**Hand-over after the visit: folding brushless camera drone**

The customer is a consumer brand selling gadgets to teenagers and adult beginners. They want a foldable camera quadcopter with brushless motors, built for them under contract and sold in a carrying case. Volume is 60,000 a year.

**Flying**
- Under 250 g with battery, the registration line in their markets. They would like 170 g.
- 15 minutes in still air on 3.7 V nominal, at about 25 W in hover.
- Rotors no faster than 10,000 rpm, for noise. Full thrust at least 1.6 times the weight. Each rotor mount must carry 1 N upward.
- Holds its place without satellites, and notices a wall on any of its four sides.

**Size and handling**
- At most 400 × 320 mm over the turning rotors.
- Folded, it goes into their existing case: 220 × 200 × 90 mm inside.
- Folds by hand with no more than 5 N at an arm's end, and stays open in flight.
- Survives a hard landing on all feet, taken as 20 g.

**Camera**
- Tilts from level to straight down from the handset, and stays 8 mm clear of the floor at every angle.

**Battery**
- Changed without tools. Charges from a 5 V USB-C adapter within 8 hours, and stops charging if too hot or too cold.

**Look**
- Like a sports car, with lights at the nose, along the sides and out at the rotors.

It is for dry weather and light wind. They need an ex-works cost below 32 dollars without the handset. That matters more to them than film-quality video.

We build it at our own consumer-electronics plant, with board assembly, painting, printing, moulding and final lines. Nearby suppliers do die casting, stamping, turning, thermoforming, extrusion, springs, die cutting, motors, cells and cable sets.

## Design

**What the craft has to lift and survive**

The motors weigh 24 g and a suitable cell 40 g. With mouldings, boards, wires and screws I estimate 204 g, or 2.0 N. That is under 250 g but over the hoped-for 170 g.

There are two load cases for an arm. In flight it carries 1 N upward at the rotor. In a 20 g landing the feet carry 0.204 × 20 × 9.81 = 40 N, about 10 N each.

**Rotors set by the speed limit**

The rotors are 127 mm across. At 10,000 rpm each should lift about 0.9 N, so four give 3.6 N, 1.8 times the weight. A 100 mm rotor of the same shape would be easier to pack. But thrust at one speed goes with the fourth power of diameter, so it would lift 0.9 × (100/127)⁴ = 0.35 N. Four of those would not leave the ground.

Full speed takes 7.5 mN m. A 3,800 rpm/V motor gives 2.5 mN m per ampere, so this needs 3 A plus the no-load current. The 3.2 A of a 1303 outrunner leaves only 0.2 A for that; if a loaded run shows more, the motor must grow. Hover takes 4.2 mN m at 7,500 rpm: 3.3 W a shaft, 13.2 W in all. With losses the motors take 6 A and the rest 1.4 A, so I budget 7.4 A from the battery. The motors are direct-drive and sensorless, which saves gears and encoders.

The blades hinge on Ø3 posts, so they give way when they hit something. A blade of about 0.85 g, centred 26 mm out, pulls 24 N at full speed. Acting 1.7 mm up the post, that bends it to about 16 MPa. Blades and hubs are nylon, which flexes where ABS would snap.

**Getting four arms into a 220 mm case**

Each arm is 58.5 mm from pivot to motor and ends in a Ø22 pod. Swinging the front arms forward and the rear arms back would make the folded craft about 250 mm long. So all four fold inward along the body. The pivots on one side are 113 mm apart lengthwise, while two arms end to end need 139 mm. The pods must therefore pass: the front ones lie against the body and the rear ones outside them, with 1.9 mm between.

The front arms sit 10 mm higher. Folded, the lowest edge of a front blade is at 63 mm and the top of a rear rotor at 60 mm, so they overlap without touching. Before folding, the user turns the blades roughly along the arms, which brings them to lie along the body. Front legs are 40 mm long and rear legs 30 mm.

The height step costs no extra arm moulds. One arm serves front right and rear left, and its mirror image serves the other two corners.

The arm is an ABS channel 12 wide and 10.5 high with 1 mm walls. Its two side walls alone have a section modulus of 2 × 1 × 10.5²/6 = 37 mm³. The landing load gives at most 10 × 58.5/37 = 16 MPa, and flight under 2 MPa. ABS yields near 40, so the cost aim rules out glass-filled nylon or carbon tube.

**A fold that holds without a lock**

A separate lock button would add pieces at four corners. Instead, the inner end of each arm's bottom cover is a springy tongue with a ridge, which clicks into notches in the hinge cheek. The notches lie 6° beyond the arm's stops, so the ridge stays on a flank and keeps pressing the arm against its stop.

I estimate 3 N of tongue force at rest. On a 30° flank at 7.7 mm radius that holds 3 × tan 30° × 7.7 = 13 mN m, against 7.5 mN m of motor reaction. Folding should take about 1.5 N at the motor with silicone grease. The tongue tapers from 2.5 to 0.9 mm to spread its bending; with a 1.3 mm tip it would press with 4 N.

The arm turns on a Ø5 post from the lower chassis and a Ø4.8 post from the upper one, tied by a 2 mm screw.

**The battery as a counterweight**

A single 2.1 Ah pouch cell lies in a welded case, 102 × 35.4 × 14 mm, that slides in from the tail. A 1.8 Ah cell would make case and body 10 mm shorter, but the flight too short. A pack under the middle would leave the camera unbalanced: its head alone is about 8 g, 95 mm ahead of the rotors' centre. In the tail, the 40 g cell sits 42 mm behind it. The first samples will show what trim is left.

The tail stands 7 mm out of the body for gripping, and a moulded latch holds it. The cell has 2.1 mm above it for swelling. A 0.5 A charger on USB-C reads a thermistor on the cell. Four motors at 3.2 A plus 1.4 A for the rest make 14.2 A, so the blade contacts are rated at 15 A.

**Camera under the nose**

A stabilised gimbal would give smoother video but needs more motors and a controller. The cost aim decides for one axis and a 1.7 g servo inside the head. Even if all 8 g hung 11 mm off the axis, it would need 0.9 mN m; the servo is rated at 4. The axis is 29 mm above the floor. The head's lower front corner swings at 18 mm radius, which leaves 11 mm.

**Seeing the floor and the walls**

A downward optical-flow camera in the belly holds position. For walls, four separate receivers would mean four filters and four inputs. I use four infrared emitters that flash in turn, and one receiver. A prism on the roof gathers echoes from all sides.

**Shells, lights and moulds**

At 60,000 a year every rigid plastic piece is injection moulded, with walls of about 1 mm. A thermoformed canopy would be lighter, but it could not carry the screw bosses and would need its light windows trimmed. ABS serves for shells, arms and legs, and milky polycarbonate for the lenses and the ring under each motor. The camera's two front panels are black acrylic. The foam pad on the cell is die-cut.

**Wires and heat**

Three phase wires and a light lead run in each arm. They pass the pivot on the side that slackens in folding, then drop into the hollow lower cheek. A cable tie takes the pull. The camera's leads leave through its hollow left trunnion. Slots in nose and belly let air past the electronics and battery.

**Order of building**

Each arm is finished with motor, cover and leg, then laid on its lower post. The deck comes down with the camera already on it, and four pivot screws close the hinges. Belly cover, main board and light boards follow, then the canopy with eight screws from below. Blades and battery come last. A broken blade costs the user one screw.

**Check against the note**

- Under 250 g: met by estimate, 204 g. The 170 g wish: missed by about 34 g. I know no cheap way to shed that, so I ask the customer whether about 205 g will do.
- 15 minutes: not shown. 0.9 × 2.1 Ah / 7.4 A = 15.3 minutes with a tenth in reserve, only 2% over on an estimated draw; the flight time is to be measured, and the draw cut if it falls short. With a 1.8 Ah cell the craft would be 9 g lighter and draw 7 A, but 0.9 × 1.8 Ah / 7 A = 14 minutes would miss.
- 3.7 V: met. 25 W: missed by estimate, to be tested; my budget is 27 W, about a tenth over. The draw must fall by 0.6 A, or the customer must agree to 27 W.
- 10,000 rpm at most: not shown. Unloaded, the motor reaches 3,800 × 3.7 = 14,060 rpm, so the firmware must cap it.
- Thrust of 1.6 times the weight at 10,000 rpm: 1.8 by estimate, to be tested.
- 1 N at each rotor: under 2 MPa in the arm; hinge to be tested.
- Over the rotors: met, 358 × 282 mm.
- Folded: met, 208 × 175 × 80 mm with the blades along the body.
- Folding below 5 N: to be tested, with grease and dry. A tongue that presses with 4 N would need about 6 N once the grease dries out, which misses. With 3 N at rest, I expect dry folding to take 6 × 3/4 = 4.5 N.
- Staying open: to be tested, including tongue wear and creep. If the bent tongue relaxes below 7.5 / (7.7 × tan 30°) = 1.7 N, it needs a plastic that creeps less.
- 20 g landing: 16 MPa in the arm; hinges and feet to be tested.
- Camera tilt and 8 mm clearance: met with the arms open, 90° and 11 mm.
- Holding place, also in light wind, and noticing walls: to be tested.
- Battery change without tools: met. USB-C charge: 2.1/0.5 = 4.2 hours, plus the final taper, met. Temperature cut-off: to be tested.
- Lights at nose, sides and rotors: met. Sports-car look: to be tested with buyers.
- 32 dollars: not costed, which must be done before release. Shared arm moulds, ABS, sensorless motors, the single-axis camera and the single receiver serve it.

Some weak spots stay open. Folded, the feet stand almost in one line, so the craft can tip onto its camera head or its tail; it needs a rest that isn't in the model yet. The contacts have under 1 A to spare at full power, so their heating must be measured or a higher rating chosen. The handset's stop key acts through firmware, so pulling the battery is the only hard cut. So that nobody has to reach past turning blades when the firmware hangs, the main board has a separate watchdog circuit that then shuts all four bridges; this must be proved on the first boards. Nothing is sealed against rain.

The model below comes to 204 g, not the 170 g wished for. The customer's answer on weight isn't in yet, and release waits for it.

design.py (build123d, millimetres) builds the pieces and their assembly, and ends with product, the parts list, where each made piece names the folder of its shop programs. Its other words: bodies: what moves as one, the first standing still; joins: how the copies of a body hold; joints: a tree, each at 0 in the pose drawn; stops: copies that meet at the end of a range; followers: pushed along until they touch; cables: drawn only; order: each copy with the way it comes from, and how far; show: about six seconds of the product at work; limbs: a latch, tab or flap that bends as part of its piece; yearly: how many are made in a year; spec: the ratings, loads, sizes and flows of such a product; drives: what moves each axis; tools: tool points with their payload; balances: it walks, flies, swims or balances. Part 1 of 3:

FILE: design.py
"""Folding brushless camera quadcopter. The nose points to -y."""

import functools
import math
from collections import namedtuple

from build123d import *


WALL = 1.0
DRAFT, SHUT_OFF = 1, 3  # the larger one for notches, where the mould's halves slide shut
PLAY = 0.1
PILOT = {1.4: 1.1, 1.7: 1.3, 2: 1.55}  # for thread-forming screws
CLEAR = {1.4: 1.6, 1.6: 1.8, 1.7: 2.0, 2: 2.3}
BOSS_D, PILOT_DEPTH = 3.6, 4.6

# Body. Corners are (x, y, radius), on the right side from nose to tail.
BELLY, DECK, RIM, CROWN = 27.5, 45, 46, 66
PLAN = [(11, -99, 44), (28.5, -91, 13), (31.5, -55, 200), (31.5, 28, 80), (29.3, 44, 80), (28, 69, 15), (21, 95, 4)]
LEAN = [0.45, 0.42, 0.08, 0.04, 0.04, 0.05, 0.12, 0.04]  # of the canopy's wall before each corner, and of the tail
TUB_PLAN = [(30.1, -72, 6), *PLAN[2:-1], (21, 95, 5)]
TUB_DRAFT, TUB_EDGE, TUB_WALL = 6, 2.2, 0.9
SHELL_SCREWS = [(23.5, -58), (23, -12), (21.3, 65)]
SHELL_SEAT = 43.6
LIP_SPANS = [(-66, -52), (-19, -7), (70, 88)]
BAY_WINDOW, BRIDGE_W = (-14, 14, -9, 91), 4.4
DECK_WINDOWS = [(-7, 7, -82, -73), (-19, 19, -69.5, -20), (5.5, 13.5, -17, -12), (16.8, 22.5, -7, 40), (17, 22.8, 49, 60), (16.8, 21.5, 69, 78)]
ROOT_RIBS_Y, DECK_RIBS, UNDER_RIB = (-48, -24), [(26, 27.1, -81, -8), (24.4, 25.5, 28.5, 62)], (26.4, 27.5, -17, 37)
VENT_L, BATTERY_VENTS = 16, [(x, y) for x in (2.9, 8.7, 14.5) for y in (10, 27.6, 45.2, 62.8)]
SIDE_VENTS = [(21.5, 36), (21.5, -44.5), (21.5, -26.5), (21.5, 0.8), (21.5, 18.4), (26, 0.8), (26, 18.4)]
CROSS_VENT_L, CROSS_VENTS = 13, [(12, -6.4)]
LEAD_NOTCH, LEAD_NOTCH_Z = (-25.5, -20.1, -75, -68), 36.3
INTAKE_NOTCHES, INTAKE_Z = [(1.2, 8.6, -75, -68), (11, 18, -75, -68)], 32

# Canopy. Roof rows: y, crown z, hood edge x and z, fender line x and z, and z at x = ROOF_HALF.
CANOPY_WALL, ROOF_HALF, GROOVE_W, GROOVE_DEPTH = 1.05, 33, 0.6, 0.2
ROOF = [
    (-102, 52.2, 4, 52.1, 5.5, 51.8, 47.5),
    (-90, 56.8, 8.5, 56.4, 10.2, 55.9, 50),
    (-77, 59.9, 14.3, 58.7, 16, 58, 52.5),
    (-62, 62.2, 19, 60.3, 21.3, 59.4, 55.5),
    (-45, 63.7, 20.6, 61.5, 24.2, 60.3, 57.4),
    (-28, 64.6, 20.6, 62.3, 25.3, 60.3, 57.2),
    (-10, 64.9, 20.2, 62.6, 26, 58.5, 54),
    (10, 64.7, 19.8, 62.5, 26.3, 56.5, 51),
    (30, 64.3, 19.4, 62.2, 26.5, 55.3, 49.5),
    (50, 63.8, 18.7, 61.7, 26.2, 54.4, 48.5),
    (70, 63.2, 18, 61, 25.3, 53.4, 47),
    (90, 62.8, 17.4, 60.2, 24.4, 52.6, 46),
    (100, 62.6, 17.1, 59.8, 24, 52.2, 45.5),
]
LEDGE_Z, LEDGE_DRAFT = 51, 6
SCALLOP = [(27.5, -6), (34, -23), (40, -23), (40, 50), (34, 50), (27.5, 40)]
DOT_X, DOT_Y, DOT_PITCH, DOTS, DOT_W, DOT_L = 28.9, 11.7, 3.8, 9, 1.6, 2.6
EYE = [(22.2, -63.8, 0.8), (20.8, -67.4, 1), (24, -71.6, 4), (22.8, -79.4, 4), (16, -82.8, 5), (12, -90.6, 1.2), (17.5, -89.3, 8), (25, -85, 8), (27.2, -74, 12), (25.6, -68.3, 8)]
BAR_W, BAR_Y = 3.3, (-90.8, -50.2)
GRILLE_CENTRE = [(4.2, 47.6, 0.8), (6, 51.5, 0.8), (4.4, 53.6, 0.8)]  # x, z
GRILLE_FACETS = [
    [(7.2, 47.7), (10.9, 47.6), (12.9, 50.3), (12.6, 51.9), (8.1, 51.7), (7.2, 49.3)],
    [(13.6, 50.9), (17, 48.9), (20.8, 51), (20, 52.3), (13.4, 52)],
    [(11.8, 47.7), (16.1, 48.6), (13.4, 50.1)],
]
GRILLE_WALL = 1.2
GRILLE_BEZEL, BEZEL_W = [(7.2, 47.6), (11.8, 47.6), (17, 48.8), (21.6, 50.8), (20.2, 52.3), (8.1, 51.7), (7.2, 49.3)], 0.45
SCREEN = [(0, -11, 60), (18.4, -13.5, 4), (19, 20, 200), (18.3, 36, 0)]
SIDE_WINDOW = [(20.9, 0, 0), (26.2, -5.5, 0), (26.1, 40, 6), (21.8, 47, 1.2), (19.8, 43, 0)]
SCOOP = [(23.9, -50, 0), (29.9, -50, 0), (29.8, -28.2, 1.9), (25.7, -28.2, 1.9)]
SCOOP_Z, SCOOP_SLOPE = 59.8, (0.29, 0.03, 1)  # its floor's height at the first corner, and the way that the floor faces
INTAKE = [(26, -32.2, 0), (27.7, -30.6, 1.5), (29.4, -32.2, 0), (29.4, -28.6, 1.5), (26, -28.6, 1.5)]
HOOD_LINE = [(6.4, -96), (11.8, -85.5), (16.5, -75), (21.3, -62), (24.4, -49)]
NOSE_LINE_Y = -66
DECK_LINES = [(3.7, 49.5, 82), (11.4, 44, 76.2)]  # x, from y, to y
HAUNCH_LINE = [(24.5, 50), (22, 59), (19.6, 68)]
PILLAR_LINE = [(21.4, 42, 0), (21.4, 42.8, 0), (16.6, 44.6, 0), (16.6, 43.8, 0)]
BUTTON_Y, BUTTON_D, BUTTON_SEAT, BUTTON_TOP, BUTTON_TRAVEL, BUTTON_PLAY = 44.8, 6, 61.5, 64.25, 0.25, 0.5  # pressed, it is flush with the roof

# Roof block and spoiler
BLOCK_Y, BLOCK_W, BLOCK_R, BLOCK_Z, BLOCK_SEAM, BLOCK_TOP = 15, 27.6, 4, 65, 66.4, 77.5
BLOCK_WALL = 1.15
EMITTER_Z, TURRET_Y, TURRET_D, TURRET_SEAT, TURRET_TOP, PRISM_D = 71, 17, 6.8, 78.1, 80, 2.8
APERTURE_D, APERTURE_RING_D = 3.4, 5.8
RECEIVER_Y, RECEIVER_H, WELL = TURRET_Y - BLOCK_Y - 1, 4, (4, 2.9)  # its dome stands 1 off its middle, under the prism
BLOCK_SCREWS = [(8.6, BLOCK_Y - 8.6), (-8.6, BLOCK_Y + 8.6)]
BLOCK_SEAT = 62.9
PLUG_WAY = [(-4.5, -10, 1), (2.6, -10, 1), (10, -2.6, 1), (10, 4.5, 1), (4.5, 10, 1), (-2.6, 10, 1), (-10, 2.6, 1), (-10, -4.5, 1)]
WING_TOP = [(0, 69.5), (13.7, 69), (23.6, 65.7), (24.5, 63.3)]  # x, z
WING_UNDER = [(0, 67.7), (13.4, 67.2), (21.8, 64), (22.1, 63.3)]
WING_PLAN = [(13.7, 75.5, 1), (24.4, 69.3, 1), (24.4, 79, 2), (13.7, 82.8, 20), (4, 84.2, 20)]
WING_SLOT = [(14.6, 77, 0.4), (21.8, 72.8, 0.4), (21.8, 77.4, 0.4), (14.6, 80.6, 0.4)]
STRUT_X, STRUT_Y, STRUT_FOOT, STRUT_SEAT = 9, 79, 63.2, 60

# Stubs and arms. Heights are measured from the top of the arm.
Stub = namedtuple("Stub", "x y top angle arm fold root rotor stow")  # rotor, stow: the blades' heading in flight and when folded
FRONT = Stub(x=56.8, y=-50.8, top=52, angle=-30, arm=-26, fold=128, root=31.5, rotor=51, stow=86)
REAR = Stub(x=59.3, y=62, top=42, angle=16, arm=16, fold=-97, root=29.6, rotor=126, stow=104)
CHEEK_R, CHEEK_T, CHEEK_FLARE, CHEEK_GAP = 8.4, 3.8, 1.7, 0.2
WEB_HALF, WEB_START, WEB_SEAM, STUB_INNER_X = 5.5, 13.8, -7, 22
PIVOT_SEAT, PIVOT_RECESS_D = 1.3, 5.4
POST_D, POST_TOP, POST_PILOT = 5, -2.6, -7.3
ARM_L, ARM_W, ARM_H, ROOT_R, ARM_ROOF = 58.5, 12, 10.5, 7, 1.05
LUG_ANGLES, LUG_R, LUG_H, STOP_T = (80, 150), (3.95, 6.8), 2.2, 2
# Detent. Each notch lies NOTCH_LEAD degrees beyond its stop, so the ridge stays on one flank and holds the arm against the stop.
# The flanks are shallow, because the tongue's fork rubs on its key while the ridge climbs.
RIDGE_H, RIDGE_FLANK, RIDGE_TIP, RIDGE_X = 1.5, 30, 0.6, (6.6, 8.7)
NOTCH_DEPTH, NOTCH_LEAD, TRACK_W = 1.2, 6, 1.4
KEY_W, KEY_X, KEY_PLAY, FORK_T = 2, (3.7, 5.5), 0.07, 1.7  # on the sleeve; the tongue's fork gives it the detent's side force
TONGUE_TIP_T, TONGUE_ROOT, TONGUE_LIFT, FULCRUM_Y = 0.9, 21.5, 6, 3.95
MIDDLE_DOTS, SIDE_DOTS = [(x, 0) for x in (25, 31.5, 38)], [(x, y) for x in (28.3, 34.8, 41) for y in (-2.9, 2.9)]
COVER_SCREWS, COVER_SEAT, FLANGE_SCREW_X = [(28.3, 0)], -9, -8.1
COVER_GATE_X, COVER_GATE_SINK = 25.5, 0.25  # a pocket keeps the gate's scar off the arm's wall
LOOM_Y, LOOM_Z, LOOM_PITCH, TIE_X = 2.9, -4.8, 1, 31.6
POD_R, POD_H, POD_BORE, POD_FLOOR = 11, 12, 19.8, (-5.2, -4)
SIDE_SCREW_Z, SIDE_SCREW_SEAT, SIDE_SCREW_OFFSET = -8.3, 9.1, 1.3
SIDE_SCREW_ANGLE = 45  # the two stand square to each other, for the mould's slides
GUARD_SLOT_W = 1.8
LEG_TOP = [(3.2, -4, 0.4), (6.7, -1, 0.4), (6.7, 1, 0.4), (3.2, 4, 0.4)]
LEG_FOOT = [(1.6, -2.5, 0.4), (3.3, -0.8, 0.4), (3.3, 0.8, 0.4), (1.6, 2.5, 0.4)]
LEG_WALL = 0.9
FLANGE_FLAT = 9.2  # room for the leg's gate
POD_VENT_D, POD_VENTS = 3.8, [(-1.3, -6.7), (-1.3, 6.7)]  # under the light board
RING_D, RING_H, RING_FLOOR = 21, 3.8, (-0.6, 0.4)
MOTOR_SCREWS, MOTOR_BOSS_D = [(0, -4.5), (0, 4.5)], 3.9
BELL_D, BELL_TOP, SHAFT_D, SPOKES = 17, 10, 2, 8
BEARING_Z = (1.8, 6.4)

# Propeller. Blade rows: distance from the hinge, leading edge, trailing edge, pitch angle, thickness.
# It takes the motor's 7.5 mN m at 10000 rpm and then lifts 0.9 N; it hovers at 7500 rpm on 4.2 mN m.
HINGE_R, HUB_TOP, HUB_T, HINGE_POST_D, HINGE_POST_H = 5.2, 13.2, 2, 3, 3.45
BLADE_ROOT_D, BLADE_ROOT_H, CUFF_H, BLADE_MID, BLADE_EDGE, CAMBER = 8.8, 4.6, 2.3, 1.2, 0.6, 0.035
BLADE_DROOP, BLADE_FOLD = 0.025, (-108, 121)
BLADE = [
    (2.5, 2.9, -2.9, 8, 1.5),
    (6, 4.4, -4.4, 14, 1.4),
    (10.5, 6.2, -6.1, 18, 1.15),
    (17, 7.8, -7.6, 17.5, 1),
    (25, 8.5, -8.3, 14.5, 0.85),
    (34, 8.2, -8, 12, 0.75),
    (43, 7, -6.8, 10, 0.7),
    (50, 5.5, -5.3, 8.5, 0.65),
    (54.5, 4.1, -3.9, 8, 0.65),
    (57.2, 2.6, -2.4, 7.5, 0.65),
    (58.3, 1.1, -1, 7.5, 0.65),
]

# Camera. Its sizes are measured from the tilt axis.
TILT_Y, TILT_Z, TILT_RANGE = -94.5, 29, 90
HEAD_PLAN = [(12.3, -11, 1.6), (13.2, -3, 10), (13.2, 11, 3)]
HEAD_H, PANEL_W, PANEL_H, PANEL_T, PANEL_Z, PANEL_SEAT = 14.4, 21, 11.2, 1.15, 7.2, -10.2
FRAME_W, FRAME_Y = 1.2, -11.6
HEAD_SCREWS, HEAD_SEAT = [(-8.2, -5.6), (8.2, 6.2)], -1.1
MODULE_Y = -9
PANEL_GATE_X, GATE_HOLE_D = 6.8, 3  # each panel is gated on its back, over a hole in its seat
COLLAR_D, COLLAR_X, NECK_D, TRUNNION_D, TRUNNION_END = 14, 13.8, 12, 9, 18
HOUSING_R, HOUSING_X = 10.5, (15, 19.2, 27.1)
HOUSING_ARM = [(5.5, 8), (9, DECK - TILT_Z), (22, DECK - TILT_Z), (22, 6.5), (6, -8)]  # y, z
CAP_SCREW_X, CAP_SCREW_Z, CAP_SCREW_SEAT = 22.4, 6.6, -5.7
BRACKET_SCREWS, CAP_NOTCH = [(17.5, 12.4), (17.5, 18)], (19.5, 24, 7.6, 11.2)
SERVO_X, SERVO_W, SERVO_Z = (-4, 10), 6.2, (-3.1, 10.4)

# Battery: one 103070 cell in a case that slides in from the tail
PACK_HALF, PACK_Y, PACK_Z, PACK_WALL = 17.7, (0, 102), (28.6, 42.6), 0.9
PACK_SIDE, PACK_END, PACK_LEAD_IN, GRIP_RIBS_Y = 0.95, 1.0, 1.3, (96.3, 98.1, 99.9)
RAIL_X, GUIDE_X, SCREEN_Y = PACK_HALF + 0.3, (14.8, 15.8), (47.5, 59)
PACK_SEAM = PACK_Z[1] - WALL
CELL_W, CELL_H, CELL_Y = 30, 10, (7.5, 77.5)
CELL_PAD, CELL_PAD_R, CELL_PAD_T = (16, 30), 3, 3  # the lid squeezes it to 2
THERMISTOR_Y, THERMISTOR_L = 67, 7
LATCH_W, LATCH_Y, LATCH_LIFT, THUMB_W, THUMB_Y, THUMB_H = 16, (78.8, 99.8), 8.5, 10, 94.2, 3
LATCH_T, LATCH_STOP, LATCH_STOP_D = 1.1, (6.7, 98.2), 2.2
BARB_X, BARB_Y, BARB_H = (5, 8), (87.7, 90.3), 0.9
CONTACT_W, CONTACT_Z, CONTACT_PITCH, PLUG_L = 9, 38.6, 4, 4.5
PLUG_PINS, PLUG_PIN_D, BUTTRESS_X = [(x, -2.9) for x in (-CONTACT_PITCH / 2, CONTACT_PITCH / 2)], 1.3, (3.2, 4.4)

# Belly and boards
HATCH, HATCH_SCREWS = (-16, 16, -61, -14), [(0, -64), (0, -11)]
FLOW_CAMERA_Y, VIDEO, VIDEO_Z, VIDEO_SCREWS = -53, (-13, 13, -46, -17), 32.4, [(-10.5, -43.5), (10.5, -19.5)]
VIDEO_SOCKETS, SOCKET_H = {"front camera": (-4, -42.8), "flow camera": (3.6, -42.8), "main board": (0, -20.4)}, 4.25  # JST SH, four ways
BOARD_Z, BOARD_T = 48.5, 0.8
MAIN_HALF, MAIN_Y, TAB_HALF, TAB_L = 20, (-18, 48), 12.6, 3.5
MAIN_SCREWS = [(x, y) for x in (-16.8, 16.8) for y in (-14.8, BUTTON_Y)]
BAROMETER, ANTENNA_PAD = (-10, 9), (17.6, 27)
MOTOR_SOCKET_X, MOTOR_SOCKET_PITCH = 8.8, 1.2  # Molex Pico-EZmate, three ways
SOCKET_X, SENSOR_SOCKET = 16.9, (8.9, 10.4)
SOCKET_Y = {"front ring": -7.6, "nose or servo": 0.4, "side light": 8, "video": 16.4, "rear ring": 37.6}
NOSE_BOARD, NOSE_LEAD_Y = [(12, -90, 1), (21.5, -85, 1), (23, -75, 1), (8, -75, 1), (7.2, -83, 1), (2.6, -83, 1), (2.6, -53, 1)], -55
NOSE_SCREWS, NOSE_PEGS = [(-10.5, -81), (10.5, -81)], [(-13.6, -77.2), (13.6, -77.2)]
SIDE_BOARD_X, SIDE_BOARD_W, SIDE_BOARD_L, SIDE_PEG_Y = 26.9, 5.4, 32, 14
RING_BOARD_D, RING_LEAD_X, SIDE_LEAD_X = 19, -5, -1.5
SOLDER_SLOT = (4.4, 2)  # in the deck, under the joints of each side light's lead
CELL_PAD_X, PACK_PAD_X, PACK_PAD_Y, CHARGE_LAMP = 7.8, 14.1, 81.2, (10, 92.4)
PACK_BOARD, PACK_BOARD_Z, PACK_SCREWS = (-16.4, 16.4, 78, 100.8), 37.3, [(-13, 97.6), (13, 97.6)]
IR_BOARD = [(-11.5, -11.5, 1), (5.6, -11.5, 1), (5.6, -5.6, 1), (11.5, -5.6, 1), (11.5, 11.5, 1), (-5.6, 11.5, 1), (-5.6, 5.6, 1), (-11.5, 5.6, 1)]
IR_BOARD_Z, IR_PEGS, EMITTER_R, IR_LEAD_Y = 67.6, [(-9, -9), (9, 9)], 5.8, -3.8

CUT, KEEP = Mode.SUBTRACT, Mode.INTERSECT


# ---------------------------------------------------------------- Sketches and features


def polar(r, angle, about=(0, 0)):
    return (about[0] + r * math.cos(math.radians(angle)), about[1] + r * math.sin(math.radians(angle)))


def mirrored(half):
    """Corners of the right side, followed by those of the left."""
    return [*half, *[(-x, *rest) for x, *rest in reversed(half) if x]]


def shrunk(corners, by):
    """Anticlockwise corners with every edge moved in; by is one size, or one for the edge before each corner."""
    count = len(corners)
    steps = by if isinstance(by, list) else [by] * count
    points = [Vector(c[0], c[1]) for c in corners]
    moved = []
    for k, corner in enumerate(corners):
        a, b = (points[k] - points[k - 1]).normalized(), (points[(k + 1) % count] - points[k]).normalized()
        turn = a.cross(b).Z
        p = points[k] + (b * steps[k] - a * steps[(k + 1) % count]) / turn
        r = corner[2] if len(corner) > 2 else 0
        moved.append((p.X, p.Y, r and max(r - math.copysign(1, turn) * min(steps[k], steps[(k + 1) % count]), 0.3)))
    return moved


def outline(corners):
    """A polygon whose corners (x, y, radius) are rounded."""
    points = [Vector(c[0], c[1]) for c in corners]
    with BuildSketch() as sketch:
        with BuildLine():
            ends = []
            for k, corner in enumerate(corners):
                p, r = points[k], corner[2] if len(corner) > 2 else 0
                a, b = (points[k - 1] - p).normalized(), (points[(k + 1) % len(points)] - p).normalized()
                half = math.radians(a.get_angle(b)) / 2
                ends.append((p + a * (r / math.tan(half)), p + b * (r / math.tan(half))))
                if r:
                    ThreePointArc(ends[-1][0], p + (a + b).normalized() * (r / math.sin(half) - r), ends[-1][1])
            for k in range(len(ends)):
                if (ends[k][0] - ends[k - 1][1]).length > 1e-6:
                    Line(ends[k - 1][1], ends[k][0])
        make_face()
    return sketch.sketch


def rect(x0, x1, y0, y1, r=0):
    return outline([(x0, y0, r), (x1, y0, r), (x1, y1, r), (x0, y1, r)])


def discs(d, places=((0, 0),)):
    with BuildSketch() as sketch:
        with Locations(*places):
            Circle(d / 2)
    return sketch.sketch


def slots(length, width, places, angle=0):
    with BuildSketch() as sketch:
        with Locations(*places):
            SlotOverall(length, width, rotation=angle)
    return sketch.sketch


def both(sketch):
    """A sketch of the right side with its twin on the left."""
    return sketch + sketch.mirror(Plane.YZ)


def pair(places):
    return [(side * x, y) for x, y in places for side in (1, -1)]


def pad(sketch, start, end, draft=0, mode=Mode.ADD, plane=Plane.XY):
    """Extrudes a sketch between two heights above a plane; it narrows towards the end by the draft."""
    faces = [f if f.normal_at().Z > 0 else -f for f in sketch.faces()]
    prism = extrude(faces, abs(end - start), dir=(0, 0, 1), taper=draft, mode=Mode.PRIVATE)
    add(plane.offset(start) * (prism if end > start else prism.mirror(Plane.XY)), mode=mode)


def pins(d, places, start, end, draft=0, mode=Mode.ADD, plane=Plane.XY):
    """Round bosses or holes, d across at the start."""
    tip = d / 2 - abs(end - start) * math.tan(math.radians(draft))
    turned([(0, start), (d / 2, start), (tip, end), (0, end)], places, mode, plane)


def turned(profile, places=((0, 0),), mode=Mode.ADD, plane=Plane.XY):
    """Revolves a profile of (radius, height) about each place."""
    solid = revolve(Plane.XZ * outline(profile), Axis.Z, mode=Mode.PRIVATE)
    add([plane * Pos(*p) * solid for p in places], mode=mode)


def pegs(places, foot, seat):
    """Posts whose tips locate a board by holes of 1.6."""
    turned([(0, foot), (1.4, foot), (1.4, seat), (0.7, seat), (0.7, seat + 1), (0.5, seat + 1.3), (0, seat + 1.3)], places)


def radial(angle, about=(0, 0)):
    """An upright plane that faces outward at that angle; its y is the height."""
    return Plane((*about, 0), x_dir=(*polar(1, angle + 90), 0), z_dir=(*polar(1, angle), 0))


ACROSS = Plane.YZ  # sketches in (y, z), heights along x
FACING = Plane.XZ  # sketches in (x, z), heights along -y


# ---------------------------------------------------------------- Canopy and its lenses


@functools.cache
def roof(depth):
    """All that lies under the canopy's top skin, or that depth below it."""
    sections = []
    for y, crown, x1, z1, x2, z2, z3 in ROOF:
        hood, fender, edge = (Vector(x - 0.4 * depth, z - depth) for x, z in ((x1, z1), (x2, z2), (ROOF_HALF, z3)))
        swell = Vector((fender.X + edge.X) / 2, fender.Y + 0.18 * (edge.Y - fender.Y))
        with BuildSketch(FACING.offset(-y)) as section:
            with BuildLine():
                Bezier((-hood.X, hood.Y), (0, 2 * crown - z1 - depth), hood)
                for side in (1, -1):
                    Line((side * hood.X, hood.Y), (side * fender.X, fender.Y))
                    Bezier(*[(side * p.X, p.Y) for p in (fender, swell, edge)])
                Polyline(edge, (edge.X, RIM - 8 - depth), (-edge.X, RIM - 8 - depth), (-edge.X, edge.Y))
            make_face()
        sections.append(section.sketch)
    with BuildPart() as part:
        loft(sections)
    return part.part


@functools.cache
def flanks(depth):
    """All that lies inside the canopy's nose, sides and tail, or that depth within them."""
    leans = LEAN + LEAN[-2:0:-1]
    with BuildPart() as part:
        levels = (RIM - depth, CROWN)
        loft([Pos(Z=z) * outline(shrunk(mirrored(PLAN), [depth * math.hypot(1, k) + (z - RIM) * k for k in leans])) for z in levels], ruled=True)
    return part.part


def scoop(depth):
    """The hollow in the right fender, which deepens toward its intake."""
    with BuildPart() as part:
        pad(outline(shrunk(SCOOP, -depth)), RIM, CROWN)
        split(bisect_by=Plane((*SCOOP[0][:2], SCOOP_Z - depth), z_dir=SCOOP_SLOPE))
    return part.part


@functools.cache
def canopy_skin(depth):
    with BuildPart() as part:
        add(flanks(min(depth, WALL)))
        add(roof(depth), mode=KEEP)
        flare = (CROWN - LEDGE_Z) * math.tan(math.radians(LEDGE_DRAFT))
        pad(both(outline(shrunk(SCALLOP, -depth - flare))), CROWN, LEDGE_Z - depth, LEDGE_DRAFT, CUT)
        add([scoop(depth), scoop(depth).mirror(Plane.YZ)], mode=CUT)
    return part.part


def line_strip(points):
    """A narrow band along a smooth line."""
    with BuildSketch() as sketch:
        with BuildLine():
            inner, outer = ([(x + side * GROOVE_W / 2, y) for x, y in points] for side in (-1, 1))
            Spline(*inner)
            Line(inner[-1], outer[-1])
            Spline(*outer[::-1])
            Line(outer[0], inner[0])
        make_face()
    return sketch.sketch


def panel_lines():
    """Hood, pillar and deck lines, the windscreen's frame and the side windows."""
    screen = mirrored(SCREEN)
    right = line_strip(HOOD_LINE) + line_strip(HAUNCH_LINE) + outline(SIDE_WINDOW) + outline(PILLAR_LINE)
    right += [rect(x - GROOVE_W / 2, x + GROOVE_W / 2, *span) for x, *span in DECK_LINES]
    return both(right) + (outline(screen) - outline(shrunk(screen, GROOVE_W)) - rect(-19, 19, 35, 37))


def bar_outline(grow=0):
    return slots(BAR_Y[1] - BAR_Y[0] + 2 * grow, BAR_W + 2 * grow, [(0, sum(BAR_Y) / 2)], 90)


def grille_outline(grow=0):
    facets = Sketch() + [outline(shrunk(facet, -grow)) for facet in GRILLE_FACETS]
    return both(facets) + outline(shrunk(mirrored(GRILLE_CENTRE), -grow))


def grille_bezels():
    """The shallow recesses round the grille's three groups of facets."""
    with BuildPart() as part:
        pad(both(outline(shrunk(GRILLE_BEZEL, -BEZEL_W))) + outline(shrunk(mirrored(GRILLE_CENTRE), -BEZEL_W)), 85, 102, plane=FACING)
        add(flanks(GROOVE_DEPTH), mode=CUT)
    return part.part


def dot_outline(x, y, grow=0):
    w, l = DOT_W / 2 + grow, DOT_L / 2 + grow
    return Sketch() + [Pos(x, y + DOT_PITCH * (k - DOTS // 2)) * rect(-w, w, -l, l, 0.5 + grow) for k in range(DOTS)]


def stub_notches():
    return both(cheek(FRONT, -0.8, 27.5))


def make_canopy():
    struts = pair([(STRUT_X, STRUT_Y)])
    with BuildPart() as bosses:
        pad(rect(-23, 23, RIM + 0.6, CROWN), 85, 102, plane=FACING)
        add(flanks(GRILLE_WALL), mode=CUT)  # backs the grille's bezels
        pins(BOSS_D + 0.1, pair(SHELL_SCREWS), CROWN, RIM, 0.5)
        pins(BOSS_D + 0.1, NOSE_SCREWS, CROWN, BOARD_Z + BOARD_T, 0.5)  # the deck's nose hangs on them, with the camera
        pins(4.4, BLOCK_SCREWS, BLOCK_SEAT, CROWN)
        pins(3.8, struts, STRUT_SEAT, CROWN)
        pins(BUTTON_D + 2.6, [(0, BUTTON_Y)], BUTTON_SEAT, CROWN)
    with BuildPart() as seats:  # for the roof block and the spoiler
        pad(Pos(0, BLOCK_Y) * (rect(-12, 12, -12, 12, 3) - rect(-11, 11, -11, 11, 2)), BLOCK_SEAT, BLOCK_Z)
        pins(3.8, BLOCK_SCREWS, BLOCK_SEAT + 0.2, BLOCK_Z)
        pad(both(Pos(STRUT_X, STRUT_Y) * rect(-3, 3, -2.4, 2.4, 0.5)), STRUT_SEAT + 0.5, STRUT_FOOT)
    with BuildPart() as openings:
        pad(grille_outline(), 85, 102, plane=FACING)
        add(flanks(2 * CANOPY_WALL), mode=CUT)
        pad(both(outline(EYE) + outline(INTAKE)) + bar_outline(), LEDGE_Z + 1, CROWN)
        pad(both(dot_outline(DOT_X, DOT_Y)), LEDGE_Z - 2, LEDGE_Z + 1)
        pad(stub_notches(), RIM - 1, stub_levels(FRONT)[-1] + 0.15, SHUT_OFF)
        pins(PILOT[1.7], pair(SHELL_SCREWS), RIM, RIM + 7)
        pins(PILOT[1.7], NOSE_SCREWS, BOARD_Z, BOARD_Z + 7)
        plug_way = Pos(0, BLOCK_Y) * outline(PLUG_WAY)
        pad(plug_way + discs(CLEAR[1.4], BLOCK_SCREWS + struts) + discs(BUTTON_D + 0.4, [(0, BUTTON_Y)]), STRUT_SEAT - 1, CROWN)
    with BuildPart() as lines:
        pad(rect(-ROOF_HALF + 1, ROOF_HALF - 1, -100, NOSE_LINE_Y), LEDGE_Z + 1, CROWN - 1)
        add(flanks(GROOVE_W), mode=CUT)  # leaves a line along the nose's edge
        pad(panel_lines(), LEDGE_Z + 1, CROWN)
        add(roof(GROOVE_DEPTH), mode=CUT)
    with BuildPart() as part:
        add([canopy_skin(0), seats.part])
        add(canopy_skin(CANOPY_WALL) - bosses.part, mode=CUT)
        add([openings.part, lines.part], mode=CUT)
        add(grille_bezels(), mode=CUT)
    return part.part


def roof_lens(window, flange):
    """A lens that fills its window and is glued to the underside of the roof by a flange."""
    with BuildPart() as plug:
        pad(window, RIM, CROWN)
        add(roof(-0.15), mode=KEEP)
    with BuildPart() as part:
        pad(flange, RIM + 1, CROWN)
        add(roof(CANOPY_WALL + 0.03), mode=KEEP)
        add(plug.part)
        add(roof(CANOPY_WALL + 1.1), mode=CUT)
    return part.part


@functools.cache
def make_eye_lens_right():
    return roof_lens(outline(shrunk(EYE, PLAY)), outline(shrunk(EYE, -0.7)))


def make_eye_lens_left():
    with BuildPart() as part:
        add(mirror(make_eye_lens_right(), Plane.YZ, mode=Mode.PRIVATE))
    return part.part


def make_light_bar():
    return roof_lens(bar_outline(-PLAY), bar_outline(1))


def make_nose_grille():
    with BuildPart() as facets:
        pad(grille_outline(-PLAY), 85, 102, plane=FACING)
        add(flanks(GROOVE_DEPTH - 0.1), mode=KEEP)
    with BuildPart() as part:
        pad(outline(mirrored([(12, RIM + 0.8, 1), (21.6, 49.4, 1), (21.6, 52.4, 0.5), (7, 52.4, 0), (5, 53.7, 0.5)])), 84, 103, plane=FACING)
        add(flanks(GRILLE_WALL + 0.03), mode=KEEP)
        add(facets.part)
        add(flanks(GRILLE_WALL + 1.1), mode=CUT)
    return part.part


def make_side_strip():
    length = DOT_PITCH * DOTS / 2
    with BuildPart() as part:
        pad(rect(-2.2, 0.9, -length, length, 0.5), -CANOPY_WALL - 1.1, -CANOPY_WALL)
        pad(dot_outline(0, 0, -PLAY), -CANOPY_WALL, 0.1)
    return part.part


def wing_profile(top):
    return outline([*[(-x, z) for x, z in top[:0:-1]], *top, (top[-1][0], STRUT_FOOT - 5), (-top[-1][0], STRUT_FOOT - 5)])


def make_spoiler():
    struts = pair([(STRUT_X, STRUT_Y)])
    with BuildPart() as part:
        pad(wing_profile(WING_TOP) - wing_profile(WING_UNDER), -90, -65, plane=FACING)
        pad(outline(mirrored(WING_PLAN)) - both(outline(WING_SLOT)), WING_TOP[-1][1], CROWN + 5, mode=KEEP)
        pad(rect(-4, 4, 75.6, 79.8, 0.4), WING_TOP[0][1] - 1, WING_TOP[0][1] + 0.4)
        pad(both(Pos(STRUT_X, STRUT_Y) * rect(-2.3, 2.3, -1.9, 1.9, 0.6)), WING_UNDER[0][1], STRUT_FOOT, DRAFT)
        pins(PILOT[1.4], struts, STRUT_FOOT, STRUT_FOOT + PILOT_DEPTH, mode=CUT)
    return part.part


def make_power_button():
    with BuildPart() as part:
        r, stem, flange = BUTTON_D / 2, BOARD_Z + BOARD_T + 7 - BUTTON_SEAT, -BUTTON_PLAY
        top = BUTTON_TOP - BUTTON_SEAT
        inside = [(0, stem), (0.9, stem), (0.95, top - 1.2), (r - 1.05, top - 1.2), (r - 1, flange - WALL)]
        turned([*inside, (r + 1.1, flange - WALL), (r + 1.1, flange), (r, flange), (r - 0.04, top, 0.6), (0, top)])
    return part.part


# ---------------------------------------------------------------- Roof block


def block_outline(inset=0):
    half = BLOCK_W / 2 - inset
    return rect(-half, half, -half, half, BLOCK_R - inset)


def block_places(places):
    return [(x, y - BLOCK_Y) for x, y in places]


def make_sensor_cover():
    half, turret = BLOCK_W / 2, [(0, TURRET_Y - BLOCK_Y)]
    with BuildPart() as part:
        pad(block_outline(), BLOCK_SEAM, BLOCK_TOP, DRAFT)
        chamfer(part.faces().sort_by(Axis.Z)[-1].edges(), 1)
        with BuildPart(mode=CUT) as room:
            pad(block_outline(BLOCK_WALL), BLOCK_SEAM, BLOCK_TOP - WALL, DRAFT)
            chamfer(room.faces().sort_by(Axis.Z)[-1].edges(), 0.5)
        # A well stands on the board round the receiver and keeps the emitters' light from it
        well, floor = Pos(0, RECEIVER_Y), IR_BOARD_Z + BOARD_T
        x, y = (size + BLOCK_WALL + 0.05 for size in WELL)
        pad(well * rect(-x, x, -y, y, 1.8), BLOCK_TOP - WALL, floor, 0.5)
        pad(well * rect(-WELL[0], WELL[0], -WELL[1], WELL[1], 0.6), floor, BLOCK_TOP - WALL, 0.5, CUT)
        r = TURRET_D / 2
        turned([(0, BLOCK_TOP), (r, BLOCK_TOP), (r, TURRET_SEAT - 0.15), (r - 0.4, TURRET_SEAT), (0, TURRET_SEAT)], turret)
        pins(PRISM_D + 2 * PLAY, turret, BLOCK_TOP - WALL, TURRET_SEAT, mode=CUT)
        pins(BOSS_D - 0.2, block_places(BLOCK_SCREWS), BLOCK_TOP - WALL, BLOCK_Z + WALL, 0.5)
        pins(PILOT[1.4], block_places(BLOCK_SCREWS), BLOCK_Z + WALL, BLOCK_Z + WALL + PILOT_DEPTH, mode=CUT)
        for angle in (0, 90, 180, 270):  # one aperture faces each way
            r, ring = APERTURE_D / 2, APERTURE_RING_D / 2
            turned([(0, half - 0.5), (ring, half - 0.5), (ring, half), (ring - 0.2, half + 0.2), (0, half + 0.2)], [(0, EMITTER_Z)], plane=radial(angle))
            turned([(0, half - 2), (r, half - 2), (r, half - 0.1), (r + 0.5, half - 0.1), (r + 0.5, half + 0.2), (0, half + 0.2)], [(0, EMITTER_Z)], CUT, radial(angle))
    return part.part


def make_receiver_prism():
    """The turret's dark head. Its hollow cone turns infrared echoes from all sides down the stem to the receiver."""
    r, s, tip = TURRET_D / 2, PRISM_D / 2, IR_BOARD_Z + BOARD_T + RECEIVER_H + 0.4
    with BuildPart() as part:
        stem = [(0, tip), (s - 0.3, tip), (s - 0.1, tip + 0.3), (s, TURRET_SEAT)]
        turned([*stem, (r - 0.6, TURRET_SEAT), (r - 1.1, TURRET_TOP, 0.3), (s, TURRET_TOP), (0.2, TURRET_TOP - s + 0.2), (0, TURRET_TOP - s + 0.2)])
    return part.part


def make_sensor_base():
    with BuildPart() as part:
        pad(block_outline(), BLOCK_SEAM, BLOCK_Z)
        chamfer(part.faces().sort_by(Axis.Z)[0].edges(), 0.8)
        pad(block_outline(BLOCK_WALL + 0.1), BLOCK_SEAM, BLOCK_SEAM + 0.8)
        pad(block_outline(BLOCK_WALL + 0.1 + WALL), BLOCK_Z + WALL, BLOCK_SEAM + 1, mode=CUT)
        pins(BOSS_D + 0.6, block_places(BLOCK_SCREWS), BLOCK_Z + WALL, BLOCK_SEAM + 1, mode=CUT)
        pegs(IR_PEGS, BLOCK_Z + WALL, IR_BOARD_Z)
        pad(outline(PLUG_WAY) + discs(CLEAR[1.4], block_places(BLOCK_SCREWS)), BLOCK_Z, BLOCK_SEAM, mode=CUT)
    return part.part


# ---------------------------------------------------------------- Chassis


def on_stub(stub, sketch, x0, x1=100):
    """A sketch drawn about the pivot and along the stub, set in place and trimmed between x0 and x1."""
    return (Location((stub.x, stub.y), stub.angle) * sketch) & rect(x0, x1, -100, 100)


def cheek(stub, inset, x0, x1=100):
    r = CHEEK_R - inset
    x, y = polar(r, 90 - CHEEK_FLARE)
    far = polar(60, 180 - CHEEK_FLARE, (x, y))
    with BuildSketch() as sketch:
        with BuildLine():
            ThreePointArc((x, -y), (r, 0), (x, y))
            Polyline((x, y), far, (far[0], -far[1]), (x, -y))
        make_face()
    return on_stub(stub, sketch.sketch, x0, x1)


def web(stub, half, start, x0):
    return on_stub(stub, rect(-60, -start, -half, half), x0)


def stub_levels(stub):
    """Underside and top of the lower cheek, the seam, underside and top of the upper cheek."""
    low, high = stub.top - ARM_H - CHEEK_GAP, stub.top + CHEEK_GAP
    return low - CHEEK_T, low, stub.top + WEB_SEAM, high, high + CHEEK_T


@functools.cache
def tub(inset):
    with BuildPart() as part:
        pad(outline(shrunk(mirrored(TUB_PLAN), min(inset, TUB_WALL))), DECK, BELLY + inset, TUB_DRAFT)
        fillet(part.faces().sort_by(Axis.Z)[0].edges(), TUB_EDGE - inset)
    return part.part


def vee(depth):
    """The section of the detent's ridge and notches."""
    half = RIDGE_TIP / 2 + depth / math.tan(math.radians(RIDGE_FLANK))
    return outline([(-half, 0), (-RIDGE_TIP / 2, -depth), (RIDGE_TIP / 2, -depth), (half, 0)])


def swing(stub, beyond):
    """The arm's headings, open and folded, each that many degrees past its stop."""
    past = math.copysign(beyond, stub.fold)
    return stub.arm - past, stub.arm + stub.fold + past


def detent_track(stub):
    """The part of the lower cheek's rim that the ridge runs on."""
    pivot, (first, last) = (stub.x, stub.y), sorted(swing(stub, 19))
    sector = outline([pivot, *[polar(2 * CHEEK_R, first + (last - first) * k / 3, pivot) for k in range(4)]])
    return (discs(2 * CHEEK_R, [pivot]) - discs(2 * (CHEEK_R - TRACK_W), [pivot])) & sector


def detent_notches(stub):
    with BuildPart() as part:
        for angle in swing(stub, NOTCH_LEAD):
            pad(Pos(0, stub_levels(stub)[1]) * vee(NOTCH_DEPTH), CHEEK_R - 2, CHEEK_R + 1, plane=radial(angle, (stub.x, stub.y)))
    return part.part


def plug_buttress():
    """Backs the battery plug against the push of the pack. It stands on the floor and leans on the edge of the deck's window."""
    back, face = BAY_WINDOW[2] + 0.05, PACK_Y[0] - PLUG_L - 0.05
    with BuildPart() as part:
        pad(rect(*BUTTRESS_X, back - 1, PACK_Y[0] - 0.5), BELLY + 0.5, RIM, 0.5)
        side = [(back - 0.2, BELLY), (PACK_Y[0], BELLY), (PACK_Y[0], CONTACT_Z - 3.2), (face, CONTACT_Z - 3.2), (face - 0.07, PACK_SEAM),
                (back + 1.6, RIM), (back + 0.5, RIM), (back, RIM - 0.5)]
        pad(outline(side), 0, RAIL_X, mode=KEEP, plane=ACROSS)
    return part.part


def wall_notches():
    """In the tub's end walls, each with the height of its sill: for the battery, the cooling air and the camera's leads."""
    return [(outline(mirrored([(RAIL_X + 0.3, 87), (RAIL_X + 3, 100)])), BELLY + WALL),
            (both(Sketch() + [rect(*notch) for notch in INTAKE_NOTCHES]), INTAKE_Z), (rect(*LEAD_NOTCH), LEAD_NOTCH_Z)]


def make_lower_chassis():
    floor = BELLY + WALL
    with BuildPart() as part:
        add(tub(0))
        for stub in (FRONT, REAR):
            bottom, top, seam, _, _ = stub_levels(stub)
            with BuildPart() as lower_cheek:
                pad(cheek(stub, 0, STUB_INNER_X), bottom, top)
                fillet(lower_cheek.faces().sort_by(Axis.Z)[0].edges().sort_by(Axis.X)[1:], 0.9)
            pad(cheek(stub, -0.3, STUB_INNER_X, stub.root + 0.5), DECK, top, 0.5)
            pad(cheek(stub, -1, stub.root), DECK, top, 0.5, CUT)
        add(tub(WALL), mode=CUT)
        for stub in (FRONT, REAR):
            bottom, top, seam, _, _ = stub_levels(stub)
            pivot = [(stub.x, stub.y)]
            pad(cheek(stub, WALL, stub.root + 0.2) - detent_track(stub), bottom + WALL, top, mode=CUT)
            pad(cheek(stub, WALL, STUB_INNER_X, stub.root - WALL), DECK, bottom + WALL, 0.5, CUT)
            pad(web(stub, WEB_HALF + 0.1, WEB_START, stub.root - 0.5), bottom + WALL, seam, DRAFT)
            pad(web(stub, WEB_HALF - WALL + 0.05, WEB_START - 1, STUB_INNER_X), DECK, bottom + WALL, 0.5, CUT)
            if seam < DECK:
                pad(web(stub, WEB_HALF + 0.4, WEB_START, STUB_INNER_X), DECK, seam, 0.5, CUT)
            r, shoulder, tip = POST_D / 2, stub.top - ARM_H - 0.15, stub.top + POST_TOP
            turned([(0, bottom + WALL), (r + 1, bottom + WALL), (r + 0.95, shoulder), (r, shoulder), (r - 0.07, tip - 0.3), (r - 0.37, tip), (0, tip)], pivot)
            turned([(0, bottom), (2.3, bottom), (2.2, shoulder - 1), (1.4, shoulder), (1.3, stub.top + POST_PILOT - 1.2), (0, stub.top + POST_PILOT - 1.2)], pivot, CUT)
            pins(PILOT[2], pivot, tip, stub.top + POST_PILOT, mode=CUT)
            add(detent_notches(stub), mode=CUT)
        # Battery tunnel, screw tubes, ribs and vents
        with BuildPart():
            pad(rect(0, RAIL_X, PACK_Y[0] - 1.1, PACK_Y[0] - 0.1) + rect(RAIL_X, RAIL_X + 1, PACK_Y[0] - 1.1, 94), BELLY + 0.5, floor + 2.5)
            pad(rect(RAIL_X, RAIL_X + 1.2, *SCREEN_Y), BELLY + 0.5, PACK_Z[1] + 0.6, 0.5)  # keeps the rear arm's wires out of the pack's way
            pad(rect(-CONTACT_W / 2 - 3, CONTACT_W / 2 + 3, PACK_Y[0] - 1.4, PACK_Y[0] - 0.02), BELLY + 0.5, PACK_SEAM, 0.5)
            pins(5.6, SHELL_SCREWS, BELLY + 0.5, DECK, 0.5)
            for y in ROOT_RIBS_Y:
                pad(rect(25.5, 33, y - 0.65, y + 0.65), BELLY + 0.5, DECK, 0.5)
            pins(BOSS_D - 0.4, HATCH_SCREWS, BELLY + 0.5, BELLY + PILOT_DEPTH + WALL, DRAFT)
            add(tub(0.5), mode=KEEP)
        pad(rect(-CONTACT_W / 2 - 0.15, CONTACT_W / 2 + 0.15, -3, 1), PACK_SEAM, CONTACT_Z - 3.2, 0.5, CUT)
        pad(rect(-CONTACT_W / 2 - 0.8, CONTACT_W / 2 + 0.8, -3, 2), PACK_SEAM, PACK_SEAM - 0.8, 45, CUT)
        add(plug_buttress())
        pins(3.7, SHELL_SCREWS, BELLY, SHELL_SEAT, 0.5, CUT)
        pins(CLEAR[1.7], SHELL_SCREWS, SHELL_SEAT, DECK, mode=CUT)
        pins(PILOT[1.4], HATCH_SCREWS, BELLY, BELLY + PILOT_DEPTH, mode=CUT)
        catch = rect(BARB_X[0] - 0.5, BARB_X[1] + 0.5, BARB_Y[0] - 0.5, BARB_Y[1] + 0.35)
        vents = slots(VENT_L, 4.4, BATTERY_VENTS, 90) + slots(VENT_L, 3.2, SIDE_VENTS, 90) + slots(CROSS_VENT_L, 3.4, CROSS_VENTS)
        pad(rect(*HATCH, 3) + catch + vents, BELLY, floor, mode=CUT)
        split(bisect_by=Plane.YZ)
        mirror(about=Plane.YZ)
        for notch, sill in wall_notches():
            pad(notch, DECK, sill, SHUT_OFF, CUT)
    return part.part

def make_upper_chassis():
    plan = mirrored(PLAN)
    with BuildPart() as part:
        pad(outline(plan), DECK, RIM)
        pad(Sketch() + [rect(*rib) for rib in DECK_RIBS], RIM, RIM + 3, 0.5)
        pad(rect(*UNDER_RIB), DECK, DECK - 2.6, 0.5)  # carries the ribs on beneath the side lights
        for stub in (FRONT, REAR):
            _, _, seam, under, top = stub_levels(stub)
            pivot, raised = [(stub.x, stub.y)], top > RIM
            with BuildPart() as upper_cheek:
                pad(cheek(stub, 0, STUB_INNER_X), under, top)
                fillet(upper_cheek.faces().sort_by(Axis.Z)[-1].edges().sort_by(Axis.X)[1:], 0.9)
                if not raised:
                    pad(rect(0, stub.root + 0.2, -100, 100), under, DECK, mode=CUT)
            pad(cheek(stub, WALL, stub.root + 0.1 if raised else STUB_INNER_X), under, top - WALL, mode=CUT)
            if raised:
                pad(cheek(stub, -0.55, STUB_INNER_X - 0.45, stub.root + 0.8), RIM, under, SHUT_OFF)
                pad(cheek(stub, -1, stub.root), DECK, under, 0.5, CUT)
            pad(web(stub, WEB_HALF + 0.2, WEB_START - 0.2, STUB_INNER_X + 0.5), top - WALL, seam, DRAFT)
            if raised:
                pad(cheek(stub, WALL, STUB_INNER_X + WALL, stub.root - WALL), DECK, top - WALL, 0.5, CUT)
            pad(web(stub, WEB_HALF - WALL + 0.1, WEB_START + WALL, STUB_INNER_X + (2 if raised else 0)), seam, top - WALL, 0.5, CUT)
            pins(PIVOT_RECESS_D + 2 * WALL + 0.1, pivot, top - WALL, stub.top + 0.05, DRAFT)
            r, tip = POST_D / 2 - 0.1, stub.top + POST_TOP
            turned([(0, under), (r + 0.02, under), (r - 0.01, tip + 0.2), (r - 0.2, tip), (0, tip)], pivot)  # the arm's upper journal
            pins(PIVOT_RECESS_D, pivot, top, stub.top + PIVOT_SEAT, DRAFT, CUT)
            pins(CLEAR[2], pivot, stub.top + PIVOT_SEAT, tip, 0.5, CUT)
            way = math.copysign(1, stub.fold)
            for angle, side in ((way * LUG_ANGLES[0], -way), (way * LUG_ANGLES[1] + stub.fold, way)):  # stops for the arm's lug
                stop = Location(pivot[0], stub.arm + angle) * rect(3, CHEEK_R + 1, *sorted((0, side * STOP_T)))
                pad(stop & cheek(stub, WALL / 2, STUB_INNER_X), top - WALL, under + 0.1, 0.5)
        # Lips, battery guides, bosses and windows
        spans = Sketch() + [rect(0, 40, *span) for span in LIP_SPANS]
        pad((outline(shrunk(plan, 1.3)) - outline(shrunk(plan, 2.3))) & spans, DECK - 1.2, RIM + 1.2)
        guide, tail = PACK_Z[1] + 0.2, PLAN[-1][1]
        pad(rect(*GUIDE_X, PACK_Y[0], tail - 2), DECK, guide)
        pad(outline([(tail - 2.2, DECK), (tail - 2.2, guide), (tail - 1.7, guide), (tail - 0.2, DECK - 0.7), (tail - 0.2, DECK)]), 0, PACK_HALF, plane=ACROSS)  # leads the pack in
        bridge = rect(0, GUIDE_X[1], BUTTON_Y - 0.55, BUTTON_Y + 0.55)  # carries the main board under its switch
        pad(bridge, RIM, BOARD_Z)
        pad(bridge, DECK, guide + 0.3)
        pins(BOSS_D + 2.1, NOSE_SCREWS, RIM, BOARD_Z, 22)
        pins(BOSS_D - 0.4, MAIN_SCREWS, RIM, BOARD_Z, DRAFT)
        pegs(NOSE_PEGS, RIM, BOARD_Z)
        turned([(0, RIM), (0.7, RIM), (0.7, RIM + 1), (0.5, RIM + 1.3), (0, RIM + 1.3)], [(SIDE_BOARD_X, DOT_Y + side * SIDE_PEG_Y) for side in (1, -1)])
        pins(PILOT[1.4], MAIN_SCREWS, BOARD_Z, DECK, mode=CUT)
        pins(CLEAR[1.7] - 0.1, NOSE_SCREWS, BOARD_Z, RIM, mode=CUT)
        pins(BOSS_D, NOSE_SCREWS, DECK, RIM, DRAFT, CUT)
        holes = discs(CLEAR[1.7], SHELL_SCREWS) + discs(CLEAR[1.4], [(x, TILT_Y + y) for x, y in BRACKET_SCREWS])
        holes += slots(*SOLDER_SLOT, [(SIDE_BOARD_X + SIDE_LEAD_X, DOT_Y)], 90)
        intake = slots(12.6, 2.8, [(x, -90.2) for x in (2.2, 6.6, 11)], 90) + slots(9, 2.8, [(15.4, -89.5)], 90)
        x0, x1, y0, y1 = BAY_WINDOW
        bay = [(x0, x1, y0, BUTTON_Y - BRIDGE_W / 2), (x0, x1, BUTTON_Y + BRIDGE_W / 2, y1)]
        pad(holes + intake + [rect(*window, 2) for window in DECK_WINDOWS + bay], DECK, RIM, mode=CUT)
        split(bisect_by=Plane.YZ)
        mirror(about=Plane.YZ)
    return part.part


def make_belly_cover():
    x0, x1, y0, y1 = HATCH
    with BuildPart() as part:
        pad(rect(x0 - 1.2, x1 + 1.2, y0 - 1.2, y1 + 1.2, 4) + rect(-4, 4, y0 - 6, y1 + 6, 3), BELLY - WALL, BELLY)
        lip = rect(x0 + 0.2, x1 - 0.2, y0 + 0.2, y1 - 0.2, 2.8) - rect(x0 + 1.3, x1 - 1.3, y0 + 1.3, y1 - 1.3, 1.7)
        pad(lip - rect(x0, x1, y0 + 6, y1 - 6) - rect(x0 + 6, x1 - 6, y0, y1), BELLY, BELLY + 1.2)
        pad(Pos(0, FLOW_CAMERA_Y) * (rect(-5.2, 5.2, -5.2, 5.2, 0.9) - rect(-4.1, 4.1, -4.1, 4.1)), BELLY, BELLY + 2.5)
        pins(BOSS_D - 0.4, VIDEO_SCREWS, BELLY, VIDEO_Z, DRAFT)
        pins(PILOT[1.4], VIDEO_SCREWS, VIDEO_Z, BELLY, mode=CUT)
        vents = slots(8.8, 3, [(x, y) for x in (-6.3, -2.1, 2.1, 6.3) for y in (-41, -31, -21)] + pair([(10.5, -31), (12.5, -53), (8.3, -53)]) + [(10.5, -41), (-10.5, -21)], 90)
        pad(vents + discs(4.8, [(0, FLOW_CAMERA_Y)]) + discs(CLEAR[1.4], HATCH_SCREWS), BELLY - WALL, BELLY, mode=CUT)
    return part.part


# ---------------------------------------------------------------- Arms, legs and propellers

POD, FLANGE_SCREWS = [(ARM_L, 0)], [(ARM_L + FLANGE_SCREW_X, 0)]
SIDE_SCREWS = [(side * SIDE_SCREW_ANGLE, side * SIDE_SCREW_OFFSET) for side in (1, -1)]


def arm_outline(inset, shoulder=False):
    half, r = ARM_W / 2 - inset, ROOT_R - inset
    sketch = discs(2 * r) + rect(0, ARM_L - 6, -half, half)
    return sketch + outline([(0, -r), (5.5, -r, 0.6), (5.5, 0), (0, 0)]) if shoulder else sketch


@functools.cache
def make_arm_a():
    """The arm that folds anticlockwise, seen from above. Its origin is on the pivot, at its top."""
    bore = POD_BORE / 2
    with BuildPart() as part:
        pad(arm_outline(0, shoulder=True), -ARM_H, 0, 0.5)
        fillet(part.faces().sort_by(Axis.Z)[-1].edges().filter_by(Axis.X).filter_by(lambda e: e.length > 20), 0.6)
        turned([(0, -POD_H), (POD_R - 0.2, -POD_H), (POD_R, -ARM_H), (POD_R - 0.1, 0), (0, 0)], POD)
        pad(arm_outline(WALL) & rect(-10, ARM_L - 7.5, -10, 10), -POD_H, -ARM_ROOF, 0.5, CUT)
        turned([(0, 0), (bore, 0), (bore - 0.08, POD_FLOOR[1]), (0, POD_FLOOR[1])], POD, CUT)
        turned([(0, -POD_H), (bore, -POD_H), (bore - 0.1, POD_FLOOR[0]), (0, POD_FLOOR[0])], POD, CUT)
        pins(POD_BORE - 0.16, POD, *POD_FLOOR)
        pad(rect(ARM_L - 6.2, ARM_L + 8, -2.4, 2.4, 0.8), *POD_FLOOR, mode=CUT)  # passes the light's lead
        # Pivot sleeve with its rib and key, stop lug and bosses
        r = POST_D / 2 + PLAY
        turned([(0, -WALL), (r + 1, -WALL), (r + 0.9, -ARM_H), (0, -ARM_H)])
        pad(rect(0.6 - ROOT_R, -r - 0.5, -0.6, 0.6), -WALL, 2 - ARM_H, 0.5)
        key = mirrored([(KEY_W / 2 - 0.25, -ARM_H), (KEY_W / 2, 0.3 - ARM_H), (KEY_W / 2 + 0.09, -WALL)])
        pad(outline(key), r + 0.5, KEY_X[1], plane=ACROSS)
        turned([(0, -ARM_H), (r + 0.2, -ARM_H), (r, -ARM_H + 0.3), (r - 0.1, 0), (0, 0)], mode=CUT)
        sector = outline([(0, 0), *[polar(2 * ROOT_R, angle) for angle in LUG_ANGLES]])
        pad((discs(2 * LUG_R[1]) - discs(2 * LUG_R[0])) & sector, 0, LUG_H, 0.5)
        for side in (1, -1):  # the tongue bends over these two
            pad(rect(TONGUE_ROOT, TONGUE_ROOT + 1.15, *sorted((side * FULCRUM_Y, side * (ARM_W / 2 - 0.6)))), -WALL, COVER_SEAT + WALL, 0.5)
        pins(BOSS_D - 0.3, COVER_SCREWS, -WALL, COVER_SEAT + WALL, 0.5)
        pins(PILOT[1.4] + 0.03, COVER_SCREWS, COVER_SEAT + WALL, COVER_SEAT + WALL + PILOT_DEPTH, 0.5, CUT)
        pins(BOSS_D - 0.35, FLANGE_SCREWS, POD_FLOOR[0], WALL - ARM_H, 0.5)
        pins(PILOT[1.4] + 0.03, FLANGE_SCREWS, WALL - ARM_H, POD_FLOOR[0], 0.5, CUT)
        motor_screws = [(ARM_L + x, y) for x, y in MOTOR_SCREWS]
        pins(MOTOR_BOSS_D, motor_screws, POD_FLOOR[1], RING_FLOOR[0], 0.5)
        pins(CLEAR[1.6] + 0.12, motor_screws, 0, POD_FLOOR[0], 0.65, CUT)
        pad(slots(2.7, 1.6, MIDDLE_DOTS) + slots(2.3, 1.2, SIDE_DOTS), -ARM_ROOF, 0, mode=CUT)
        pad(rect(ARM_L + bore - 0.5, ARM_L + POD_R + 1, -GUARD_SLOT_W / 2, GUARD_SLOT_W / 2), -POD_H, POD_FLOOR[0] - 0.8, SHUT_OFF, CUT)
        for angle, offset in SIDE_SCREWS:
            seat = Location(POD[0], angle) * rect(SIDE_SCREW_SEAT - WALL - 0.05, POD_R, offset - 2.6, offset + 2.6) & discs(POD_BORE + 1, POD)
            pad(seat, POD_FLOOR[0], WALL - POD_H, 0.5)
            counterbore = [(0, 7), (CLEAR[1.4] / 2, 7), (CLEAR[1.4] / 2, SIDE_SCREW_SEAT), (1.6, SIDE_SCREW_SEAT), (1.6, POD_R + 1), (0, POD_R + 1)]
            turned(counterbore, [(offset, SIDE_SCREW_Z)], CUT, radial(angle, POD[0]))
    return part.part


def make_arm_b():
    with BuildPart() as part:
        add(mirror(make_arm_a(), Plane.XZ, mode=Mode.PRIVATE))
    return part.part


def make_arm_cover():
    """Closes the arm from below; its inner end is the detent's tapered tongue, drawn unbent and so into the flank that it presses."""
    half, top, screw_x, end = ARM_W / 2 - WALL - 0.15, COVER_SEAT + WALL, COVER_SCREWS[0][0], ARM_L - 6
    with BuildPart() as part:
        back = [(end, WALL - ARM_H), (screw_x + 3, WALL - ARM_H), (screw_x + 1.8, top), (TONGUE_ROOT, top), (RIDGE_X[1], TONGUE_TIP_T - ARM_H)]
        tip = [(RIDGE_X[0] + 0.6, FORK_T - ARM_H), (KEY_X[0], FORK_T - ARM_H), (KEY_X[0], -ARM_H)]
        pad(outline([*tip, (end, -ARM_H), *back]), -half, half, plane=FACING)
        fork = rect(0, KEY_X[1] + 0.6, -KEY_W / 2 - KEY_PLAY, KEY_W / 2 + KEY_PLAY, 0.6)
        pad(rect(KEY_X[0], end, -half, half, 1.2) - fork, -ARM_H, top, mode=KEEP)
        gate_pocket = Pos(COVER_GATE_X, half) * rect(-2, 2, -COVER_GATE_SINK, 1)
        pad(slots(15, 6.2, [(40, 0)]) + discs(CLEAR[1.4], FLANGE_SCREWS) + gate_pocket, -ARM_H, top, mode=CUT)
        turned([(0, -ARM_H), (1.55, -ARM_H), (1.5, COVER_SEAT), (CLEAR[1.4] / 2, COVER_SEAT), (CLEAR[1.4] / 2, 0), (0, 0)], COVER_SCREWS, CUT)
        pad(Pos(0, -ARM_H) * vee(RIDGE_H), *RIDGE_X, plane=ACROSS)
    return part.part


def leg_sections(length, inset, top, bottom):
    """Sections of a leg at two heights under the pod."""
    sections = []
    for z in (top, bottom):
        share = -z / length
        half = [tuple(a + (b - a) * share for a, b in zip(p, q)) for p, q in zip(LEG_TOP, LEG_FOOT)]
        sections.append(Pos(Z=z) * outline(shrunk(mirrored(half), inset)))
    return sections


def leg(length):
    """Its origin is in the middle of the pod's underside."""
    axis = SIDE_SCREW_Z + POD_H
    with BuildPart() as part:
        loft(leg_sections(length, 0, 0, 1 - length), ruled=True)
        loft([leg_sections(length, 0, 0, 1 - length)[1], leg_sections(length, 0.6, 0, -length)[1]], ruled=True)
        flange = discs(POD_BORE - 0.3) - discs(POD_VENT_D, POD_VENTS) - Rot(Z=180 - SIDE_SCREW_ANGLE) * rect(FLANGE_FLAT, POD_R, -5, 5)
        pad(flange + rect(0, POD_R - 0.3, -GUARD_SLOT_W / 2 + 0.15, GUARD_SLOT_W / 2 - 0.15), 0, WALL)
        pins(4, [(FLANGE_SCREW_X, 0)], 0, POD_H - ARM_H)  # one screw clamps the flange and the arm cover's end
        pins(CLEAR[1.4], [(FLANGE_SCREW_X, 0)], 0, POD_H - ARM_H, mode=CUT)
        loft(leg_sections(length, LEG_WALL, WALL, 1.6 - length), ruled=True, mode=CUT)
        for angle, offset in SIDE_SCREWS:
            pad(Rot(Z=angle) * rect(4.8, SIDE_SCREW_SEAT - WALL - 0.1, offset - 1.6, offset + 1.6), WALL, axis + 1.6, 0.5)
            pins(PILOT[1.4], [(offset, axis)], 4, POD_R, mode=CUT, plane=radial(angle))
    return part.part


def make_front_leg():
    return leg(FRONT.top - POD_H)


def make_rear_leg():
    return leg(REAR.top - POD_H)
